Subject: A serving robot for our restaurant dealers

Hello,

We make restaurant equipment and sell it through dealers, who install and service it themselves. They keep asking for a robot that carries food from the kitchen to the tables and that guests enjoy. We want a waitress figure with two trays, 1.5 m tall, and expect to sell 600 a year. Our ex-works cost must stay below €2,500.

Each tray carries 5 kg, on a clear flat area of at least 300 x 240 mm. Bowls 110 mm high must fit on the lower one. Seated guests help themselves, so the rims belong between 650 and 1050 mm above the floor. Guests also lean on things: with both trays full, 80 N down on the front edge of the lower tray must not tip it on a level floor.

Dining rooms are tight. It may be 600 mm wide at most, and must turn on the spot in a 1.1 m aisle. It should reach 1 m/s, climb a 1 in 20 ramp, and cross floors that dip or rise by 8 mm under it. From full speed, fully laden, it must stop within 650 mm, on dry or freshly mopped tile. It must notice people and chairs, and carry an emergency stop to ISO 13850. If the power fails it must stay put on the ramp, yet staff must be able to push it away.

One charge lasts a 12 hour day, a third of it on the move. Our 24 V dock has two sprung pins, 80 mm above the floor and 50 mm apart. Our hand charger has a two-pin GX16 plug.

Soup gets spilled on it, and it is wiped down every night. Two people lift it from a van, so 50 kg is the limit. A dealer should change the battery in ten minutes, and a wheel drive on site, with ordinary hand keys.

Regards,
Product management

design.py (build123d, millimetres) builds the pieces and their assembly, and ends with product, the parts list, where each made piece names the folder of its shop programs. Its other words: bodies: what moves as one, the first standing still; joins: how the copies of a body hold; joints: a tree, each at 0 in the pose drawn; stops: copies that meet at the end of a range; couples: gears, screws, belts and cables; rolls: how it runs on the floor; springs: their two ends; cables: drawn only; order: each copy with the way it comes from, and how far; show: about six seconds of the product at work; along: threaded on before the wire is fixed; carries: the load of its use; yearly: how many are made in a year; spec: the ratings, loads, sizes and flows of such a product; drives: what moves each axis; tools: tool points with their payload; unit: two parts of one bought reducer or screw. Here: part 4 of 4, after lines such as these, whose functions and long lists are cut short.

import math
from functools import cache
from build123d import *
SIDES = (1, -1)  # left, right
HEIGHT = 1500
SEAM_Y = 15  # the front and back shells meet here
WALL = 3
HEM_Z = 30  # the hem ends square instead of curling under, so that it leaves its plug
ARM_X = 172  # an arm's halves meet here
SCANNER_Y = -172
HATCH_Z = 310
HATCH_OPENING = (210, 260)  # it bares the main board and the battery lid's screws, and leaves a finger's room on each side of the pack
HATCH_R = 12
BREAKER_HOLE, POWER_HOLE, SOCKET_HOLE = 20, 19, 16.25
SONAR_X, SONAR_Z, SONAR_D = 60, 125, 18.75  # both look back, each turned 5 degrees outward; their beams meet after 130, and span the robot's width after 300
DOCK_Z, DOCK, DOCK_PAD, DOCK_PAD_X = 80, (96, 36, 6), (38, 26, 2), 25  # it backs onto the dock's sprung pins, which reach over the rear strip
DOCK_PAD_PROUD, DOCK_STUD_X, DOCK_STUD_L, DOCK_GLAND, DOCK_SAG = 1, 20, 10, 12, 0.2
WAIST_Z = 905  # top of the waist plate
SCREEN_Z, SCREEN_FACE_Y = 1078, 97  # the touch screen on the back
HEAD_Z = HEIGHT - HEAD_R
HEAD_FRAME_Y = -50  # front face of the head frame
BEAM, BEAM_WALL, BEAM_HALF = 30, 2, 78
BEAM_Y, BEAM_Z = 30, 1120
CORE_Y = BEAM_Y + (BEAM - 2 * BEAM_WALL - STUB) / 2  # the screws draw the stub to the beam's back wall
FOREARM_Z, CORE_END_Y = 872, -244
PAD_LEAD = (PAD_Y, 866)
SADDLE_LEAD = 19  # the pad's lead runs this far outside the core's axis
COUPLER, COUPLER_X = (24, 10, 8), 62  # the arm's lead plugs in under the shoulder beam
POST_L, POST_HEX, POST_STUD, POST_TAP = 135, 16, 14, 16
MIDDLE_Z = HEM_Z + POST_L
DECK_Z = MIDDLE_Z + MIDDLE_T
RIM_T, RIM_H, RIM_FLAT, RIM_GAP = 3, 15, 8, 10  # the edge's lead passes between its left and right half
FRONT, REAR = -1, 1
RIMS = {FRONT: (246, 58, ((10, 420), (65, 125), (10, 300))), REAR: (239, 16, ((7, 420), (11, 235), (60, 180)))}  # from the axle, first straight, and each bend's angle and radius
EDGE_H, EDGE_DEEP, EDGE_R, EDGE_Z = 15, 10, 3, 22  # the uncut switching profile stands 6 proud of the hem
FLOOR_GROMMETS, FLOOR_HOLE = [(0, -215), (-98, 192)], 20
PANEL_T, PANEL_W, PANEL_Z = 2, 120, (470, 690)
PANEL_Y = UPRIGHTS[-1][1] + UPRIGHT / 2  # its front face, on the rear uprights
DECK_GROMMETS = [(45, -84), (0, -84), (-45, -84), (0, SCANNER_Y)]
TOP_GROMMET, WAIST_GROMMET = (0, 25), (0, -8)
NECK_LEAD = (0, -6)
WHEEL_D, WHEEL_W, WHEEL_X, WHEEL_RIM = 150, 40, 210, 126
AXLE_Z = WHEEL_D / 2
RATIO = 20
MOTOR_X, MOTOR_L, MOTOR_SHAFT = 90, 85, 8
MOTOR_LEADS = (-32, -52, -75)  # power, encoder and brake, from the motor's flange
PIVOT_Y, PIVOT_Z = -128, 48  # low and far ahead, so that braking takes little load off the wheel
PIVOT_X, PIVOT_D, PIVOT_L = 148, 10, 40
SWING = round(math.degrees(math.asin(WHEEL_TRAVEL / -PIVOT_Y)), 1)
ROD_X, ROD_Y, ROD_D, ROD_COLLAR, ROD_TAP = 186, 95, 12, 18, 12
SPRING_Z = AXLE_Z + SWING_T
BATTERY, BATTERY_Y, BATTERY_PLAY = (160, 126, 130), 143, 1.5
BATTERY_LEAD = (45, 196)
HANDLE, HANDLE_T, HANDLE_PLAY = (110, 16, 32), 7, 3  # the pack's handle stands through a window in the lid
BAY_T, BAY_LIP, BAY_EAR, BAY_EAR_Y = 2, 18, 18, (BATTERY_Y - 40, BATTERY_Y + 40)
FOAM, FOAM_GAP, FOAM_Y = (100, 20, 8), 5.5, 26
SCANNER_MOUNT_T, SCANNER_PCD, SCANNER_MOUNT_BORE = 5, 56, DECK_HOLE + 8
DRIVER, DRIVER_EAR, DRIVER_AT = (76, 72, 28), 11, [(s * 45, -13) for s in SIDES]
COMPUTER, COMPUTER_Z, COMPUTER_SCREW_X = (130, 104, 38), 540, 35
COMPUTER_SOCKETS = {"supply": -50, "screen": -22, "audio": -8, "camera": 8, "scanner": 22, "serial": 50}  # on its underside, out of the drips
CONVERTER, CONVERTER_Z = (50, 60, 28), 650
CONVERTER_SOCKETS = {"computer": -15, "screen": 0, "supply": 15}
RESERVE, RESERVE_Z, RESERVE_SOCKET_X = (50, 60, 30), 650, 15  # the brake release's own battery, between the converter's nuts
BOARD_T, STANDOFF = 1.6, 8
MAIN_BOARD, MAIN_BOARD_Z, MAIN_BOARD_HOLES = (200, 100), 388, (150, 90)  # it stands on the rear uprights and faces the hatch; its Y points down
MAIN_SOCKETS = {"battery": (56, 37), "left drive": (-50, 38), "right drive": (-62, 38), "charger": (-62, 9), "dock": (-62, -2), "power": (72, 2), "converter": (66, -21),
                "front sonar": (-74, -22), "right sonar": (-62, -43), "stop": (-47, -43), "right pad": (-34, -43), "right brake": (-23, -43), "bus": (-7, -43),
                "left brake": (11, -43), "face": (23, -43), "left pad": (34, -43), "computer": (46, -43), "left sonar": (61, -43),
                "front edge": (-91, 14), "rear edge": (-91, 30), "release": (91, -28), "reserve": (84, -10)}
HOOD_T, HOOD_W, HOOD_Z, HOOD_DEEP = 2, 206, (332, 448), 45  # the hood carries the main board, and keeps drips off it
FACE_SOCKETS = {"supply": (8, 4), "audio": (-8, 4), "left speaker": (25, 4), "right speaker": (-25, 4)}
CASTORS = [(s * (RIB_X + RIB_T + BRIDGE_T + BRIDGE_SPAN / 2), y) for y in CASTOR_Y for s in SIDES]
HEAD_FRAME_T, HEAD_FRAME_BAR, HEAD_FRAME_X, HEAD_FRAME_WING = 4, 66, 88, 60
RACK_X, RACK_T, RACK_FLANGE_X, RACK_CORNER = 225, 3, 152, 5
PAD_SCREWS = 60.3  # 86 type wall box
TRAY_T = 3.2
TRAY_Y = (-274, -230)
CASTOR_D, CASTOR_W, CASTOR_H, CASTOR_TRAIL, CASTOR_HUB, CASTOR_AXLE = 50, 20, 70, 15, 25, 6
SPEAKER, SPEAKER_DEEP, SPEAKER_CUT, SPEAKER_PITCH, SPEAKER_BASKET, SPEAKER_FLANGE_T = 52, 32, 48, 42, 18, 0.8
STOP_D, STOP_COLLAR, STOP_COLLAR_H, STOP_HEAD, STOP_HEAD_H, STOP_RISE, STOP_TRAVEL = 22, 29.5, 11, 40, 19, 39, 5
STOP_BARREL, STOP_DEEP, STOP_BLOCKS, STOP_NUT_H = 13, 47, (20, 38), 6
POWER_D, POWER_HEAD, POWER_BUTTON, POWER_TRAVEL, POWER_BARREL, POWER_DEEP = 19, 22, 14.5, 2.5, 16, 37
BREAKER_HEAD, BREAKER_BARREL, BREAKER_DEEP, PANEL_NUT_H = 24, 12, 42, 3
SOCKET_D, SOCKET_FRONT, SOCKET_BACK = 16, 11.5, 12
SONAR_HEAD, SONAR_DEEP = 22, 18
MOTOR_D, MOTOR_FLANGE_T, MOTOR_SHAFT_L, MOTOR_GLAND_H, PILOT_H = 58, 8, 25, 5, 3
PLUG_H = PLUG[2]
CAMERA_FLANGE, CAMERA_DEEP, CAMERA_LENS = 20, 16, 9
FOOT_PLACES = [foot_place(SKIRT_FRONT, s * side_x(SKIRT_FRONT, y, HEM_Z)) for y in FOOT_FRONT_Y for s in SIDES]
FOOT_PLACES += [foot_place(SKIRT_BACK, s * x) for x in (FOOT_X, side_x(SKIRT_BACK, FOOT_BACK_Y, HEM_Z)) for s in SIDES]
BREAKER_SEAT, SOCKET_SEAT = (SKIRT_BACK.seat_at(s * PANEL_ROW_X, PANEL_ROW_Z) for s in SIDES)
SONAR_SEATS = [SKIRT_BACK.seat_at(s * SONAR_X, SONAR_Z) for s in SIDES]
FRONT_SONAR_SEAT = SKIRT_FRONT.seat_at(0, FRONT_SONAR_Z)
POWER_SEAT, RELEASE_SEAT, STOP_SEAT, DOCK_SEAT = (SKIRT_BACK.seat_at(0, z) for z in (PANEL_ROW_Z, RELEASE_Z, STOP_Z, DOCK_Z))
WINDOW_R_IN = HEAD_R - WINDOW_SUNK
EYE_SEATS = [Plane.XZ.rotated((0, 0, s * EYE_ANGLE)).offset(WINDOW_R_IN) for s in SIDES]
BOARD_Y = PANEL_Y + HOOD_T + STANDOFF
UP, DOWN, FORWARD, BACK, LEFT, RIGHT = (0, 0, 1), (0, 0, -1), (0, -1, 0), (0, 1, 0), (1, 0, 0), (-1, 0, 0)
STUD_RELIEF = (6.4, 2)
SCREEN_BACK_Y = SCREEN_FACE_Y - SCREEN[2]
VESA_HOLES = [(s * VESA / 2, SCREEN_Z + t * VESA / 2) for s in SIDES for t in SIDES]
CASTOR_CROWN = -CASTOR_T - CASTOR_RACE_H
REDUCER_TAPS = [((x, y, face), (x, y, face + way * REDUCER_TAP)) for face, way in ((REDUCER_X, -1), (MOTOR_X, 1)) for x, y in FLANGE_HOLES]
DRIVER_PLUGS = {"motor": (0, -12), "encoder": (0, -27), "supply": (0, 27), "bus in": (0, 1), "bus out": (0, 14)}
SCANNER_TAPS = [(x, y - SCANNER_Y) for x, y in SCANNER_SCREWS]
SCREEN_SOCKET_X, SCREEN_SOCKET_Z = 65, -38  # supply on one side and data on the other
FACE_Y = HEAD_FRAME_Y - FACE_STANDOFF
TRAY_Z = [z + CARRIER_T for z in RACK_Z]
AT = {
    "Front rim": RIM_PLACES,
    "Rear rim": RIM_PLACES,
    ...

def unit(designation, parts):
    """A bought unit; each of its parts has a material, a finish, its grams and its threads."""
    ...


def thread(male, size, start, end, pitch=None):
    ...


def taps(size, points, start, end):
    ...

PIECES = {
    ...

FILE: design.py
    **unit("planetary reducer 20:1, 60 mm frame, two stages, 14 mm keyed shaft",
           {"Reducer case": ("steel", "aluminium", 900, *[thread(False, 5, a, b) for a, b in REDUCER_TAPS]), "Reducer sun": ("steel", "bright steel", 50), "Reducer output": ("steel", "bright steel", 95)}),
    **unit("brushless servo motor 24 V 100 W, 0.32 N m, 3000 rpm, 60 mm frame, Hall sensors, 1000 line encoder and spring-applied brake 24 V 5 W, 0.065 N m",
           {"Motor case": ("aluminium", "black paint", 760), "Motor rotor": ("steel", "bright steel", 140)}),
    **unit("servo driver 24 V, 10 A, 20 A peak, CAN, with quick-stop input", {"Servo driver": ("aluminium", "dark grey paint", 220)}),
    **unit("lithium battery pack 24 V 30 Ah, weighted to 4.5 kg, with protection board, thermistor and handle", {"Battery": ("lithium cells", "#2a5db0 plastic", 4500)}),
    **unit("lithium battery pack 24 V 0.8 Ah, with protection board, self-adhesive", {"Reserve battery": ("lithium cells", "#2a5db0 plastic", 170)}),
    **unit("fanless ARM navigation computer 12 V 8 W, with inertial sensor", {"Computer": ("aluminium", "aluminium", 650)}),
    **unit("DC-DC converter 24 V to 12 V, 5 A, potted, with low-battery cut-off and two output sockets", {"Converter": ("aluminium", "aluminium", 130)}),
    **unit("planar laser scanner 5 V 2 W, 12 m", {"Laser scanner": ("PC", "black plastic", 190, *taps(3, SCANNER_TAPS, 0, 7))}),
    **unit("charging contact block, two poles, 10 A, with two M4 studs",
           {"Dock contacts": ("PA6", "black plastic", 28, *[thread(True, 4, (s * DOCK_STUD_X, 0, 0), (s * DOCK_STUD_X, 0, -DOCK_STUD_L)) for s in SIDES]), "Dock pad": ("brass", "nickel", 16)}),
    **unit("ultrasonic sensor 5 V, beam 60 degrees wide and 30 high, flanged, for an 18.75 mm hole", {"Sonar": ("ABS", "black plastic", 12)}),
    **unit("ultrasonic sensor 5 V, 25 degree beam, flanged, for an 18.75 mm hole", {"Front sonar": ("ABS", "#8c1022 plastic", 12)}),
    **unit("USB camera 5 V 1 W, 150 degree lens in a 16 mm barrel", {"Camera": ("ABS", "black plastic", 10)}),
    **unit("in-line coupler for two JST PH plugs, 3 poles, self-adhesive", {"Arm coupler": ("PA6", "white plastic", 2)}),
    **unit("push-button thermal circuit breaker 20 A, 20 mm",
           {"Breaker": ("PA6", "black plastic", 25, thread(True, BREAKER_HOLE, 0, -BREAKER_BARREL, 1)), "Breaker nut": ("brass", "nickel", 4, thread(False, BREAKER_HOLE, 0, -PANEL_NUT_H, 1))}),
    **unit("charging socket GX16, 2 pins, 7 A",
           {"Charge socket": ("zinc alloy", "nickel", 12, thread(True, SOCKET_D, 0, SOCKET_FRONT, 1)), "Socket nut": ("brass", "nickel", 1.4, thread(False, SOCKET_D, 0, -2, 1))}),
    **unit("emergency stop, 22 mm, red 40 mm mushroom, twist to release, 2 NC 6 A",
           {"Stop body": ("pa6", "black plastic", 14, thread(True, STOP_D, 0, -STOP_BARREL, 1.5)), "Stop head": ("pa6", "red plastic", 14), "Stop gasket": ("rubber", "black rubber", 0.4),
            "Stop nut": ("pa6", "grey plastic", 4, thread(False, STOP_D, 0, -STOP_NUT_H, 1.5)), "Stop contacts": ("pa6", "grey plastic", 28)}),
    **unit("latching power button, 19 mm, stainless, 5 A, lit",
           {"Power switch": ("stainless steel 304", "stainless steel", 22, thread(True, POWER_D, 0, -POWER_BARREL, 1)), "Power button": ("stainless steel 304", "stainless steel", 3.6),
            "Power nut": ("nickel brass", "nickel", 4.2, thread(False, POWER_D, 0, -PANEL_NUT_H, 1))}),
    **unit("momentary push button, 19 mm, stainless, 5 A",
           {"Release switch": ("stainless steel 304", "stainless steel", 22, thread(True, POWER_D, 0, -POWER_BARREL, 1)), "Release button": ("stainless steel 304", "stainless steel", 3.6),
            "Release nut": ("nickel brass", "nickel", 4.2, thread(False, POWER_D, 0, -PANEL_NUT_H, 1))}),
    **unit("8 inch Android touch panel 12 V 8 W, wireless, VESA 75",
           {"Touch screen": ("ABS", "black plastic", 560, *taps(4, [(x, z - SCREEN_Z) for x, z in VESA_HOLES], 0, 8)), "Screen glass": ("glass", "#1c2f5e plastic", 45)}),
    **unit("lit touch pad 5 V, in an 86 mm surface box with a rear socket",
           {"Return pad": ("ABS", "#b9bcc2 plastic", 110, *taps(4, [(s * PAD_SCREWS / 2, 0) for s in SIDES], 0, 8)), "Pad glass": ("glass", "#141a3c plastic", 15)}),
    **unit("loudspeaker 52 mm square, 4 ohm, 5 W", {"Loudspeaker": ("zinc steel", "black paint", 106)}),
    **unit("neckerchief, polyester satin", {"Neckerchief": ("fabric", "#c0392b fabric", 20)}),
    **unit("porcelain dish 210", {"Dish": ("porcelain", "white", 340)}),
}
PIECES["Dish"]["prop"] = True
PIECES["Post"]["threads"] = [thread(True, 8, POST_L + STUD_RELIEF[1], POST_L + POST_STUD), thread(False, 8, 0, POST_TAP)]
for name in ("Floor grommet", "Deck grommet", "Waist grommet", "Top grommet", "Circlip"):
    PIECES[name]["flexible"] = True


def copies(name, *numbers):
    """The copies of a piece with these numbers, or all of them."""
    return [f"{name}-{k}" for k in numbers or range(1, len(AT.get(name, [0])) + 1)]


def side_numbers(k, each):
    return range((k - 1) * each + 1, k * each + 1)


def of_side(k, each, *names):
    return [copy for name in names for copy in copies(name, *side_numbers(k, each))]


def tray_nuts(k):
    return copies("Tray nut", *side_numbers(k, 2), *side_numbers(k + 2, 2))


SIDE_NAMES = ((1, 1, "left"), (2, -1, "right"))
CASTOR_NAMES = ("front left", "front right", "rear left", "rear right")
BODIES, JOINTS, STOPS, JOINS = {"frame": ["Bottom plate-1"]}, [], [], []


def hinge(name, on, at, axis, **more):
    JOINTS.append({"name": name, "type": "hinge", "on": on, "moves": name, "at": list(at), "axis": list(axis), **more})


def join(how, hub, *others):
    JOINS.extend([other, hub, how] for other in others)


for k, s, side in SIDE_NAMES:
    arm, wheel, rotor, swing_plate = f"{side} swing", f"{side} wheel", f"{side} rotor", f"{side.title()} swing arm-1"
    BODIES[arm] = [swing_plate, *of_side(k, 1, "Pivot sleeve", "Bearing housing", "Outer spacer", "Circlip", "Reducer case", "Motor case"),
                   *of_side(k, 2, "Pivot bush", "Bearing outer ring"), *of_side(k, 4, "Housing screw", "Motor screw")]
    BODIES[wheel] = of_side(k, 1, "Axle", "Inner spacer", "Wheel key", "Wheel centre", "Wheel tyre", "Wheel washer", "Wheel screw", "Reducer output") + of_side(k, 2, "Bearing inner ring")
    BODIES[rotor] = of_side(k, 1, "Motor rotor", "Reducer sun")
    hinge(arm, "frame", (s * (PIVOT_X + PIVOT_L / 2), PIVOT_Y, PIVOT_Z), LEFT, range=[-SWING, SWING])  # it droops where the floor dips
    hinge(wheel, arm, (s * WHEEL_X, 0, AXLE_Z), LEFT)
    hinge(rotor, arm, (s * MOTOR_X, 0, AXLE_Z), LEFT)
    STOPS += [{"joint": arm, "at": -SWING, "between": [swing_plate, f"Spring rod-{k}"]}, {"joint": arm, "at": SWING, "between": [swing_plate, f"Buffer-{k}"]}]
    join("weld", f"Floor rib-{k}", "Pivot bar-1", *copies("Castor bridge", k, k + 2))
    join("weld", swing_plate, f"Pivot sleeve-{k}")
    join("press", f"Pivot sleeve-{k}", *of_side(k, 2, "Pivot bush"))
    join("press", f"Bearing housing-{k}", *of_side(k, 2, "Bearing outer ring"))
    join("press", f"Axle-{k}", *of_side(k, 2, "Bearing inner ring"))
    join("weld", f"Arm core-{k}", f"Arm stub-{k}", *of_side(k, 2, "Hand boss"))
    outer, inner = (f"{side.title()} arm {half}-1" for half in ("outer", "inner"))
    join("glue", outer, inner, f"Arm core-{k}")
    join("glue", inner, f"Arm core-{k}")
    join("glue", f"Return pad-{k}", f"Pad glass-{k}")
    join("glue", f"Ear cap-{k}", *of_side(k, 4, "Ear magnet"))
    join("rests", f"Tray-{k}", f"Tray mat-{k}")
    join("press", f"{side.title()} rack side-1", *tray_nuts(k))
for k, (name, (x, y)) in enumerate(zip(CASTOR_NAMES, CASTORS), 1):
    BODIES[f"{name} swivel"], BODIES[f"{name} castor"] = [f"Castor fork-{k}"], [f"Castor wheel-{k}"]
    join("press", f"Castor bridge-{k}", *of_side(k, 4, "Castor nut"))
    hinge(f"{name} swivel", "frame", (x, y, CASTOR_H + CASTOR_CROWN), UP)
    hinge(f"{name} castor", f"{name} swivel", (x, y + CASTOR_TRAIL, CASTOR_D / 2), LEFT)
for name, copy, seat, travel in (("stop button", "Stop head-1", STOP_SEAT, STOP_TRAVEL), ("power button", "Power button-1", POWER_SEAT, POWER_TRAVEL),
                                 ("release button", "Release button-1", RELEASE_SEAT, POWER_TRAVEL)):
    BODIES[name] = [copy]
    JOINTS.append({"name": name, "type": "slide", "on": "frame", "moves": name, "at": list(seat.origin), "axis": list(-seat.z_dir), "range": [0, travel]})

join("weld", "Bottom plate-1", *copies("Front rim"), *copies("Rear rim"), *copies("Floor rib"), *copies("Castor bridge"), "Battery bay-1")
join("weld", "Top plate-1", *copies("Upright"))
join("weld", "Waist plate-1", *copies("Upright"), "Spine-1")
join("weld", "Equipment panel-1", *copies("Upright", 3, 4))
join("weld", "Board hood-1", *copies("Upright", 3, 4))
join("weld", "Shoulder beam-1", "Spine-1", "Neck tube-1")
join("weld", "Neck tube-1", "Neck flange-1")
join("glue", "Bumper strip-1", *copies("Front rim"))
join("glue", "Rear strip-1", *copies("Rear rim"))
join("glue", "Battery lid-1", *copies("Foam pad"))
join("press", "Battery bay-1", *copies("Sheet nut", 1, 2))
join("press", "Middle plate-1", *copies("Sheet nut", 3, 4, 5, 6))
join("press", "Equipment panel-1", *copies("Sheet nut", *range(7, 13)))
join("glue", "Skirt front-1", "Slot roof-1", *copies("Seam cleat", 3, 4, 5, 6), "Front sonar-1")
join("glue", "Base cover-1", "Slot roof-1", *copies("Seam cleat", 1, 2))
join("glue", "Skirt back-1", *copies("Sonar"))
join("crimp", "Skirt back-1", *copies("Rivet nut"))
join("glue", "Dock contacts-1", *copies("Dock pad"))
join("glue", "Hatch-1", "Hatch seal-1")
join("glue", "Shoulder beam-1", *copies("Arm coupler"))
join("glue", "Equipment panel-1", "Reserve battery-1")
join("glue", "Waist ring-1", "Waist collar-1")
join("press", "Waist ring-1", *copies("Belt insert"))  # the knurled inserts are set hot
for block_copy, *inserts in zip(copies("Foot block"), copies("Foot insert"), copies("Hem insert")):
    join("press", block_copy, *inserts)
join("glue", "Torso back-1", "Torso front-1")
for half in ("Torso back-1", "Torso front-1"):
    join("glue", half, "Neck ring-1", *copies("Seam cleat", 7, 8, 9, 10), "Waist seal-1")
join("glue", "Head front-1", "Face window-1")
for post_copy, magnet_copy in zip(copies("Speaker post"), copies("Ear magnet")):
    join("magnet", post_copy, magnet_copy)
join("glue", "Face window-1", *copies("Eye lens"), "Camera-1")
join("glue", "Touch screen-1", "Screen glass-1")
join("rests", "Torso front-1", "Neckerchief-1")  # it is knotted round the neck
join("rests", "Torso back-1", "Neckerchief-1")
join("rests", "Tray mat-2", "Dish-1")


# ---- Order of assembly
# The screws of wheels, drives, pivots and chassis go in with thread locker
# Service: fuses and main board face the hatch. The battery's lid comes off after two thumb screws, and the pack is lifted by its handle, straight up and
# out over the sill. The skirt's back is unplugged at the hatch, and slides off after six screws from outside:
# it bares computer, converter, reserve battery and drivers. Trays and rack come off before the skirt's front, which covers the scanner. With both halves off
# and the base on blocks, a wheel slides off its axle, or a whole drive out sideways after its pivot screw and two rod screws; castors come
# out from below. The head's inside lies behind its ears and back; the screen comes out under the head, and the arms unplug behind it

def put(names, way=None, travel=40, **more):
    names = [names] if isinstance(names, str) else list(names)
    return {"put": names, **({"from": [round(v, 4) for v in way], "travel": travel} if way else {}), **more}


def fit(name, *numbers, travel=30):
    """Copies go in along their own axes; those that point the same way share a step."""
    ways = {}
    for copy in copies(name, *numbers):
        way = AT[name][int(copy.rpartition("-")[2]) - 1].z_axis.direction
        ways.setdefault(tuple(round(v, 4) + 0 for v in way), []).append(copy)
    return [put(names, way, travel) for way, names in ways.items()]


def group(name, *steps):
    return {"group": name, "steps": list(steps)}


def drive_steps(k, s, side):
    out, inward = (s, 0, 0), (-s, 0, 0)

    def bearing(n):
        return put([f"Bearing outer ring-{n}", f"Bearing inner ring-{n}"], out)

    return [group(f"{side} hub", put(f"Bearing housing-{k}"), bearing(2 * k - 1), put([f"Outer spacer-{k}", f"Inner spacer-{k}"], out), bearing(2 * k), put(f"Circlip-{k}", out),
                  put(f"Axle-{k}", inward, 90), put(of_side(k, 1, "Reducer case", "Reducer sun", "Reducer output"), inward)),
            group(f"{side} drive", put(f"{side.title()} swing arm-1"), put(f"Pivot sleeve-{k}", inward), *fit("Pivot bush", *side_numbers(k, 2)), put(f"@{side} hub", inward, 80),
                  *fit("Housing screw", *side_numbers(k, 4)), put(of_side(k, 1, "Motor case", "Motor rotor"), inward), *fit("Motor screw", *side_numbers(k, 4)),
                  put(f"Wheel key-{k}", UP, 15), put(of_side(k, 1, "Wheel centre", "Wheel tyre"), out, 50), *fit("Wheel washer", k), *fit("Wheel screw", k),
                  put(f"Spring rod-{k}", DOWN, 100)),
            put(f"@{side} drive", out, 280), *fit("Pivot screw", k, travel=60), *fit("Rod screw", k)]


def arm_steps(k, s, side):
    return [group(f"{side} arm", put(f"Arm core-{k}"), put(of_side(k, 2, "Hand boss"), UP), put(f"Arm stub-{k}", UP),
                  put(f"{side.title()} arm inner-1", (-s, 0, 0), 200), put(f"{side.title()} arm outer-1", (s, 0, 0), 60)),
            put(f"@{side} arm", (s, 0, 0), 130), *fit("Arm screw", *side_numbers(k, 2), travel=70)]


def rack_steps(k, s, side):
    return [group(f"{side} rack", put(f"{side.title()} rack side-1"), put(tray_nuts(k), DOWN, 10), put(of_side(k, 1, "Return pad", "Pad glass"), (s, 0, 0)), *fit("Pad screw", *side_numbers(k, 2))),
            put(f"@{side} rack", (s, 0, 0), 90), *fit("Rack screw", *side_numbers(k, 2))]


def ear_steps(k, s, side):
    return [group(f"{side} ear", put(f"Ear cap-{k}"), put(of_side(k, 4, "Ear magnet"), (-s, 0, 0), 25)), put(f"@{side} ear", (s, 0, 0))]


def for_both(steps):
    return [step for side in SIDE_NAMES for step in steps(*side)]


BATTERY_WAY, LID_WAY = ([[0, 0, lift], [0, 200, 0]] for lift in (HATCH_Z - HATCH_OPENING[1] / 2 + HATCH_R - HEM_Z - BAY_T, HANDLE[2] + FOAM[2]))  # up, and out at the hatch
ORDER = [
    put("Bottom plate-1"), put(copies("Front rim") + copies("Rear rim"), DOWN), group("ribs", put("Pivot bar-1"), put("Floor rib-1", LEFT, 70), put("Floor rib-2", RIGHT, 70)), put("@ribs", UP),
    put(copies("Castor bridge"), UP, 60), put("Battery bay-1", UP, 130), *fit("Castor nut"), *fit("Sheet nut", 1, 2, travel=10),
    put("Bumper strip-1", FORWARD, 200), put("Rear strip-1", BACK, 200), put(copies("Floor grommet"), UP, 20),
    *[group(f"foot {k}", put(f"Foot block-{k}"), put(f"Foot insert-{k}", DOWN), *fit("Hem insert", k)) for k in range(1, len(FOOT_PLACES) + 1)],
    *[put(f"@foot {k}", UP) for k in range(1, len(FOOT_PLACES) + 1)], *fit("Foot screw"),
    *[put(of_side(k, 1, "Castor plate", "Castor fork", "Castor wheel"), DOWN, 60) for k in range(1, len(CASTORS) + 1)], *fit("Castor screw", travel=70),
    *for_both(drive_steps), put(copies("Spring"), UP, 100), *fit("Post", 1, 2, 3, 4), *fit("Post screw"),
    group("deck", put("Middle plate-1"), *fit("Sheet nut", 3, 4, 5, 6), put(copies("Deck grommet"), UP), put(copies("Buffer"), DOWN), *fit("Buffer screw"), put("Scanner mount-1", UP), put("Laser scanner-1", UP),
          *fit("Scanner screw"), put(copies("Servo driver"), UP), *fit("Driver screw")),
    put("@deck", UP), *fit("Rod screw", 3, 4), *fit("Post", 5, 6, 7, 8),
    group("column", put("Top plate-1"), put(copies("Upright"), UP), put(["Equipment panel-1", "Board hood-1"], BACK), *fit("Sheet nut", *range(7, 13)),
          put("Waist plate-1", UP), put("Spine-1", UP), put("Shoulder beam-1", UP),
          put("Neck tube-1", UP), put("Neck flange-1", UP, 130), put(["Top grommet-1", "Waist grommet-1"], UP, 20), put(copies("Arm coupler"), DOWN),
          put("Computer-1", BACK), put("Converter-1", FORWARD, 110), *fit("Equipment screw"), put("Reserve battery-1", BACK),
          *fit("Board standoff"), put("Main board-1", BACK), *fit("Board screw", 5, 6, 7, 8)),
    put("@column", UP), *fit("Post nut"),
    group("belt", put("Waist ring-1"), *fit("Belt insert"), put("Waist collar-1", UP)), put("@belt", UP, 460), *fit("Waist screw"),
    group("torso", put("Torso back-1"), *fit("Seam cleat", 7, 8, 9, 10), put("Neck ring-1", FORWARD, 60), put("Torso front-1", FORWARD, 80)),
    put("@torso", UP, 450), *fit("Neck screw"), *for_both(arm_steps),
    group("screen", put(["Touch screen-1", "Screen glass-1"]), put("Screen bracket-1", FORWARD), *fit("Screen screw")), put("@screen", BACK, 100), *fit("Bracket screw", travel=130),
    group("face", put("Face window-1"), *[put(copy, -seat.z_dir, 20) for copy, seat in zip(copies("Eye lens"), EYE_SEATS)], put("Camera-1", BACK, 20)),
    group("head", put("Head frame-1"), *fit("Face standoff"), put("Face board-1", FORWARD), *fit("Board screw", 1, 2, 3, 4), put("Head front-1", FORWARD, 120), *fit("Face screw"),
          put("@face", FORWARD), put("Head hub-1", BACK, 80), *fit("Hub screw", travel=60), *fit("Loudspeaker", travel=80), *fit("Speaker post", travel=50)),
    put("@head", UP, 120), *fit("Set screw", travel=120), put("Head back-1", BACK, 90), *fit("Lug screw", travel=50), *for_both(ear_steps),
    group("front half", put("Base cover-1"), put("Slot roof-1", UP), put("Skirt front-1", UP), *fit("Seam cleat", *range(1, 7)), put("Front sonar-1", FRONT_SONAR_SEAT.z_dir)),
    group("back half", put("Skirt back-1"), *fit("Rivet nut"), *fit("Sonar"),
          put("Breaker-1", BREAKER_SEAT.z_dir, 60), put("Breaker nut-1", -BREAKER_SEAT.z_dir, 50), put("Charge socket-1", -SOCKET_SEAT.z_dir), put("Socket nut-1", SOCKET_SEAT.z_dir),
          put(["Power switch-1", "Power button-1"], POWER_SEAT.z_dir, 50), put("Power nut-1", -POWER_SEAT.z_dir, 50),
          put(["Release switch-1", "Release button-1"], RELEASE_SEAT.z_dir, 50), put("Release nut-1", -RELEASE_SEAT.z_dir, 50),
          put(["Dock contacts-1", *copies("Dock pad")], DOCK_SEAT.z_dir), *fit("Dock nut"),
          put(["Stop body-1", "Stop head-1", "Stop gasket-1"], STOP_SEAT.z_dir, 70), put("Stop nut-1", -STOP_SEAT.z_dir), put("Stop contacts-1", -STOP_SEAT.z_dir)),
    put("@front half", FORWARD, 320), put("@back half", BACK, 260), *fit("Hem screw"), *fit("Belt washer"), *fit("Belt screw"), put("Waist seal-1", in_place="wound"),
    *for_both(rack_steps),
    put("Tray carrier-1", FORWARD, 300), put("Tray-1", FORWARD, 360), put(copies("Tray screw", 1, 3), path=[[0, 0, 40], [0, -330, 0]]), *fit("Tray screw", 2, 4),
    put("Tray mat-1", path=[[0, 0, 40], [0, -330, 0]]),
    put("Tray carrier-2", UP, 20), put("Tray-2", UP, 20), *fit("Tray screw", 5, 6, 7, 8), put("Tray mat-2", UP),
    put("Battery-1", path=BATTERY_WAY),
    group("lid", put("Battery lid-1"), put(copies("Foam pad"), DOWN)), put("@lid", path=LID_WAY), put(copies("Lid screw"), path=LID_WAY),
    group("hatch", put("Hatch-1"), put("Hatch seal-1", FORWARD)), put("@hatch", BACK), *fit("Hatch screw"), put("Neckerchief-1", in_place="tied"), put("Dish-1", UP),
]


# ---- Cables

def lead(d, *corners, finish="black rubber", ends_on="frame"):
    """A cable through corners, each rounded to its least radius; its last bend may ride on another body."""
    points = [Vector(p) for p in corners]
    ways = [(b - a).normalized() for a, b in zip(points, points[1:])]
    stations = [(points[0], ways[0])]
    for corner, before, after in zip(points[1:], ways, ways[1:]):
        tangent = 3.4 * d * math.tan(math.radians(before.get_angle(after)) / 2)
        stations += [(corner - before * tangent, before), (corner + after * tangent, after)]
    stations.append((points[-1], ways[-1]))
    return {"d": d, "finish": finish, "through": [[ends_on if k >= len(stations) - 2 else "frame", [round(v, 2) for v in point], [round(v, 4) for v in way]]
                                                  for k, (point, way) in enumerate(stations)]}


def rise(xy, *heights):
    return [(*xy, z) for z in heights]


def from_board(socket, y):
    """Out of a socket, toward the hatch."""
    x, down = MAIN_SOCKETS[socket]
    return [(x, v, MAIN_BOARD_Z - down) for v in (BOARD_Y + BOARD_T, y)]


def from_driver(side, plug, z):
    return rise(tuple(Vector(DRIVER_AT[SIDES.index(side)]) + DRIVER_PLUGS[plug])[:2], DECK_Z + DRIVER[2] + PLUG_H, z)


def from_face(socket):
    x, z = FACE_SOCKETS[socket]
    return [(x, y, HEAD_Z + z) for y in (FACE_Y, HEAD_FRAME_Y + 15)]


def from_computer(socket, z, *y):
    """Down out of a socket, and on under the equipment panel."""
    x = COMPUTER_SOCKETS[socket]
    return rise((x, PANEL_Y + PANEL_T + COMPUTER[2] / 2), COMPUTER_Z - COMPUTER[1] / 2 - PLUG_H, z) + [(x, v, z) for v in y]


def from_converter(socket, z):
    return rise((CONVERTER_SOCKETS[socket], PANEL_Y - CONVERTER[2] / 2), CONVERTER_Z - CONVERTER[1] / 2 - PLUG_H, z)


def over_hood(socket, x, y):
    """Round the hood's edge from below, so that drips fall off short of the board, and on under the equipment panel."""
    return [*from_board(socket, HOOD_LEAD_Y), (x, HOOD_LEAD_Y, PANEL_LEAD_Z), (x, y, PANEL_LEAD_Z)]


def past_hood(socket, y, out=0):
    """Sideways off the board, clear of the battery's way."""
    plug, (x, _, z) = from_board(socket, y)
    return [plug, (x, y, z), (math.copysign(HOOD_LEAD_X + out, x), y, z)]


def down_column(socket, y, out, offset, arch, z):
    """Forward beside the hood, in between the uprights, and down through the top plate."""
    way, hole_xy = past_hood(socket, y, out), beside(TOP_GROMMET, *offset)
    return [*way, (way[-1][0], hole_xy[1], arch), *rise(hole_xy, arch, z)]


def to_screen(side):
    x, z = side * SCREEN_SOCKET_X, SCREEN_Z + SCREEN_SOCKET_Z
    return [*rise(beside(WAIST_GROMMET, side * 8, 3), *COLUMN_LEAD_Z), (x, -10, 990), (x, BEAM_Y, z), (x, SCREEN_BACK_Y - PLUG_H, z)]


def to_head(x, y):
    return rise(beside(NECK_LEAD, x, y), COLUMN_LEAD_Z[0], NECK_LEAD_Z)


def behind(seat, *depths):
    return [seat.offset(-depth).origin for depth in depths]


def beside(hole_xy, x, y):
    return hole_xy[0] + x, hole_xy[1] + y


COLUMN_LEAD_Z, NECK_LEAD_Z, PANEL_LEAD_Z = (800, WAIST_Z + 20), HEAD_Z - 42, PANEL_Z[0] - 10
HOOD_LEAD_X, HOOD_LEAD_Y = HOOD_W / 2 + 12, PANEL_Y + HOOD_DEEP + 8
BREAKER_TAB = behind(BREAKER_SEAT, BREAKER_DEEP - 6)[0]
EDGE_LEADS = {end: (0, end * (reach + RIM_T / 2), EDGE_Z - 2) for end, (reach, *_) in RIMS.items()}
CAMERA_LEAD_Y = SEAM_Y - WINDOW_R_IN + CAMERA_DEEP - 4
MIDDLE_GROMMET = DECK_GROMMETS[1]

# Rails
#   24 V battery, 20 A: battery, breaker, main board (2 x 2.5 mm2, XT60)
#   24 V drives, 18 A peak: fuse F1 20 A, relays K1 and K2 in series, one lead to each servo driver (2 x 1.5 mm2, XT30, 9 A peak)
#   24 V logic, 3 A: fuse F2 5 A, power button; it feeds the converter, the 5 V module, and through the stop chain both coils and both brakes
#   12 V, 5 A: converter; one lead to the computer (8 W), and one to the touch screen (8 W). It cuts off with a tenth of the charge left, for the reserve battery
#   Reserve, 24 V, 0.42 A: reserve battery and fuse F4, for the brake release alone. Charger U3 keeps it full from the main pack; the controller checks it at each start, and a weak one bars the start
#   5 V, 1.5 A: module U1; face board, return pads, sonars. 3.3 V, 0.2 A: U2; controller and CAN transceiver
#   Charge, 7 A: socket or dock contacts, each through a diode, and fuse F3 10 A
# Draw from the battery
#   Standing 28 W: computer, screen, scanner and camera 19 / 0.9, 5 V loads 2, relays 2, drivers 3. At full speed and load 51 W: traction 20 and brakes 2.5 more
#   The usable 518 Wh of an aged pack last 14 hours with a third of them on the move (36 W), and 10 hours without a halt
# Drives and inputs
#   Left and right motor: own servo driver, by a phase lead (3 x 1.5 mm2) and a shielded Hall and encoder lead; they brake electrically in service
#   Left and right brake: own lead from the main board (0.21 A); Q3 lifts them, and holds them at half voltage. Their springs close them at each halt, and when the supply is lost
#   Release button: while it is held it feeds the brakes from the reserve battery, apart from breaker, power button and stop chain, so that the robot can be pushed
#   Servo drivers: CAN and the quick-stop line from the main board, right then left
#   Stop chain, with no software: each of the stop button's two contacts lies in series with one of K3, whose coil current runs through bumper strip and rear strip.
#     When it opens, the brakes close and the drivers hold the stop to 55 N at the floor; capacitors hold K1 and K2 for about two seconds, and then they cut the drives
#   Restart: the controller reads both chains and the voltage behind each relay; K1 charges the drivers through a resistor before K2 closes,
#     and a contact that has welded bars the start
#   Return pads and three sonars: inputs of the controller, which talks to the computer by a serial lead
#   Laser scanner and camera: USB ports of the computer, for supply and data. Touch screen: a USB port, for data only
#   Eyes and loudspeakers: face board, whose amplifier takes the computer's audio lead
# Signal plugs, one kind for each kind of lead (JST): stop button XA 4, reserve battery XA 3, release button XA 2, safety edges PH 4, return pads PH 3, sonars XH 4, CAN XH 5, computer XH 3,
#   power button VH 4, brakes VH 2; the face board's supply XH 2 at both ends, its audio PH 3, and the loudspeakers PH 2
# Speeds: 1.0 m/s on a clear, level floor; 0.6 in reverse, within 1 m of an obstacle, and wherever the inertial sensor reads a slope; 0.05 within 0.3 m,
#   from which a safety edge stops it in 5 mm, with 80 ms for relays and drivers. The map keeps the trays off the tables
CABLES = [
    lead(8, *rise(BATTERY_LEAD, HEM_Z + BAY_T + BATTERY[2] + PLUG_H, 210), *rise((BREAKER_TAB.X, 188), 260, 390), *rise((BREAKER_TAB.X, BREAKER_TAB.Y), 445, BREAKER_TAB.Z - BREAKER_HOLE / 2),
         finish="red rubber"),
    lead(8, *behind(BREAKER_SEAT, BREAKER_DEEP, BREAKER_DEEP + 32), (148, 108, 465), (148, 120, 390), *from_board("battery", 120)[::-1], finish="red rubber"),
    lead(6, *behind(SOCKET_SEAT, WALL + SOCKET_BACK, 55), *from_board("charger", HOOD_LEAD_Y)[::-1], finish="red rubber"),
    lead(5, *behind(POWER_SEAT, POWER_DEEP, POWER_DEEP + 20), (72, 124, 450), *from_board("power", HOOD_LEAD_Y)[::-1]),
    lead(4, *behind(RELEASE_SEAT, POWER_DEEP, POWER_DEEP + 15), (80, 80, 730), (91, 126, 540), *from_board("release", 126)[::-1], finish="blue rubber"),
    lead(3, *[(RESERVE_SOCKET_X, y, RESERVE_Z) for y in (PANEL_Y + PANEL_T + RESERVE[2] + PLUG_H, 120)], (84, 120, 500), *from_board("reserve", 120)[::-1], finish="red rubber"),
    lead(6, *behind(DOCK_SEAT, PLUG_H, PLUG_H + 21), (-110, 208, DOCK_Z), (-110, 200, 190), *past_hood("dock", 122)[::-1], finish="red rubber"),
    lead(4, *rise((0, SCANNER_Y), DECK_Z + SCANNER_MOUNT_T, 140), *rise(beside(MIDDLE_GROMMET, 3, 0), 140, 260), *rise(beside(TOP_GROMMET, 4, -12), 280, PANEL_LEAD_Z),
         *from_computer("scanner", PANEL_LEAD_Z)[::-1]),
    lead(4, EDGE_LEADS[FRONT], *rise(FLOOR_GROMMETS[0], EDGE_Z - 2, 125), *rise(beside(MIDDLE_GROMMET, -5, 0), 125, 240), *down_column("front edge", 104, 16, (-4, -11), 322, 255)[::-1],
         finish="yellow rubber"),
    lead(4, EDGE_LEADS[REAR], (0, 205, EDGE_Z - 2), *rise(FLOOR_GROMMETS[1], EDGE_Z - 2, 190), *from_board("rear edge", 130)[::-1], finish="yellow rubber"),
    lead(4, *down_column("bus", 140, 30, (-4, 12), 366, 280), *from_driver(-1, "bus in", 255)[::-1], finish="grey rubber"),
    lead(4, *from_driver(-1, "bus out", 222), *from_driver(1, "bus out", 222)[::-1], finish="grey rubber"),
    lead(4, *over_hood("computer", COMPUTER_SOCKETS["serial"], 0)[:-1], *from_computer("serial", PANEL_LEAD_Z)[::-1], finish="grey rubber"),
    lead(5, *from_board("converter", HOOD_LEAD_Y + 8), (38, HOOD_LEAD_Y + 8, PANEL_LEAD_Z), (38, 50, PANEL_LEAD_Z), (38, 50, 520), *from_converter("supply", 570)[::-1], finish="red rubber"),
    lead(4, *from_computer("supply", PANEL_LEAD_Z), *rise((-36, 55), PANEL_LEAD_Z + 5, 520), *from_converter("computer", 580)[::-1], finish="red rubber"),
    lead(4, *from_converter("screen", 590), (18, 26, 590), *to_screen(1), finish="red rubber"),
    lead(4, *from_computer("screen", PANEL_LEAD_Z, 52), *to_screen(-1)),
    lead(4, *over_hood("stop", -42, 28), (-35, 28, 690), *behind(STOP_SEAT, STOP_DEEP + 25, STOP_DEEP), finish="yellow rubber"),
    lead(3, *past_hood("front sonar", 104), (-HOOD_LEAD_X, -30, 450), *behind(FRONT_SONAR_SEAT, SONAR_DEEP + 20, SONAR_DEEP)),

    lead(3.5, *over_hood("face", 26, 12), *to_head(3, 0), *from_face("supply")[::-1], finish="red rubber"),
    lead(3.5, *from_computer("audio", PANEL_LEAD_Z, 52), *to_head(-3, 0), *from_face("audio")[::-1], finish="grey rubber"),
    lead(3, *from_computer("camera", PANEL_LEAD_Z, 52), *to_head(0, 5), *[(0, y, HEAD_Z - 9) for y in (-25, HEAD_FRAME_Y - 8)], (0, FACE_Y + 9, HEAD_Z - 30),
         *rise((0, CAMERA_LEAD_Y), HEAD_Z - 30, HEAD_Z - CAMERA_FLANGE / 2)),
]
for k, s, side in SIDE_NAMES:
    gland_z, pad_x, coupler_z = AXLE_Z + MOTOR_D / 2 + MOTOR_GLAND_H, s * (ARM_X + SADDLE_LEAD), BEAM_Z - BEAM / 2 - COUPLER[2] / 2
    deck_hole, sonar = DECK_GROMMETS[1 - s], behind(SONAR_SEATS[k - 1], SONAR_DEEP - 4)[0] + Vector(s * SONAR_D / 2, 0, 0)
    power_gland, encoder_gland, brake_gland = ((s * (MOTOR_X + x), 0) for x in MOTOR_LEADS)
    CABLES += [
        lead(6, *down_column(f"{side} drive", 108 + 5 * s, 4 + 4 * s, (s * 6, s * 3.5 - 1), 345 + 4 * s, 268), *from_driver(s, "supply", 232)[::-1], finish="red rubber"),
        lead(6, *from_driver(s, "motor", 250), *rise(beside(deck_hole, s * 3.5, 1), 250, 137), *rise(power_gland, 137, gland_z), finish="orange rubber", ends_on=f"{side} swing"),
        lead(5, *from_driver(s, "encoder", 228), *rise(beside(deck_hole, -s * 3.5, 1), 228, 134), *rise(encoder_gland, 134, gland_z), finish="green rubber", ends_on=f"{side} swing"),
        lead(3, *down_column(f"{side} brake", 133, 23, (s * 11, 8), 330, 285), (s * 45, 25, 275), *rise(beside(deck_hole, 0, -6), 270, 122), *rise(brake_gland, 122, gland_z),
             finish="blue rubber", ends_on=f"{side} swing"),
        lead(3, sonar, (s * 128, 205, sonar.Z), *past_hood(f"{side} sonar", 110, 15)[::-1]),
        lead(3, *from_face(f"{side} speaker"), *[(s * (HEAD_FRAME_X - SPEAKER_BASKET - 2), SEAM_Y - y, HEAD_Z) for y in (40, 20)]),
        lead(4, *over_hood(f"{side} pad", s * 30, 5), *rise(beside(WAIST_GROMMET, s * 6, -6), COLUMN_LEAD_Z[0], 1040),
             *[(s * x, BEAM_Y, coupler_z) for x in (30, COUPLER_X - COUPLER[0] / 2)]),
        lead(4, *[(s * x, BEAM_Y, coupler_z) for x in (COUPLER_X + COUPLER[0] / 2, ARM_X - 24)], (s * ARM_X, CORE_Y + 24, 1070), (pad_x, CORE_Y + 8, 1040),
             *rise((pad_x, CORE_Y), 1010, FOREARM_Z + 35), (pad_x, CORE_Y - 35, FOREARM_Z), (pad_x, -120, FOREARM_Z), (pad_x, *PAD_LEAD), (s * (RACK_X - PLUG_H), *PAD_LEAD)),
    ]

product = {
    "name": "Restaurant serving robot",
    "yearly": 600,
    "pieces": PIECES,
    "bodies": BODIES,
    "joins": JOINS,
    "joints": JOINTS,
    "stops": STOPS,
    "couples": [{"follows": f"{side} rotor", "drive": f"{side} wheel", "ratio": RATIO, "between": [f"Reducer sun-{k}", f"Reducer output-{k}"], "unit": True} for k, s, side in SIDE_NAMES],
    "springs": [{"copy": f"Spring-{k}", "from": ["frame", [s * ROD_X, ROD_Y, MIDDLE_Z]], "to": [f"{side} swing", [s * ROD_X, ROD_Y, SPRING_Z]]} for k, s, side in SIDE_NAMES],
    "rolls": {"along": list(FORWARD), "wheels": [[f"{side} wheel", f"Wheel tyre-{k}"] for k, s, side in SIDE_NAMES] + [[f"{name} castor", f"Castor wheel-{k}"] for k, name in enumerate(CASTOR_NAMES, 1)]},
    # 0.32 N m x 20 x 0.9, and the drivers are set to 9 A peak; with 10 kg on the trays, a 3 degree ramp and 0.5 m/s2 ask 2.7 N m of each.
    "drives": [{"joint": f"{side} wheel", "by": [f"Motor case-{k}", f"Motor rotor-{k}"], "rated": 5.7, "peak": 10, "speed": 900, "brake": True} for k, s, side in SIDE_NAMES],
    "tools": [{"on": "Tray-2", "at": [0, TRAY_Y[1], TRAY_Z[1] + TRAY_T], "payload_kg": 5}],
    "carries": [{"on": [f"Tray-{k}"], "newtons": 50} for k in (1, 2)],
    "cables": CABLES,
    "order": ORDER,
    "show": [{"light": True, "seconds": 0.5}, {"move": {"roll": 1200}, "seconds": 2.2},
             {"move": {"left swing": SWING, "right swing": SWING}, "seconds": 0.4}, {"move": {"left swing": 0, "right swing": 0}, "seconds": 0.4},
             {"move": {f"{name} swivel": 180 for name in CASTOR_NAMES}, "seconds": 0.6}, {"move": {"roll": 0}, "seconds": 2.2}],
    "spec": {"size": [None, None, HEIGHT], "grams": 45000, "volts": 24, "watts": 36, "run_hours": 12},
}
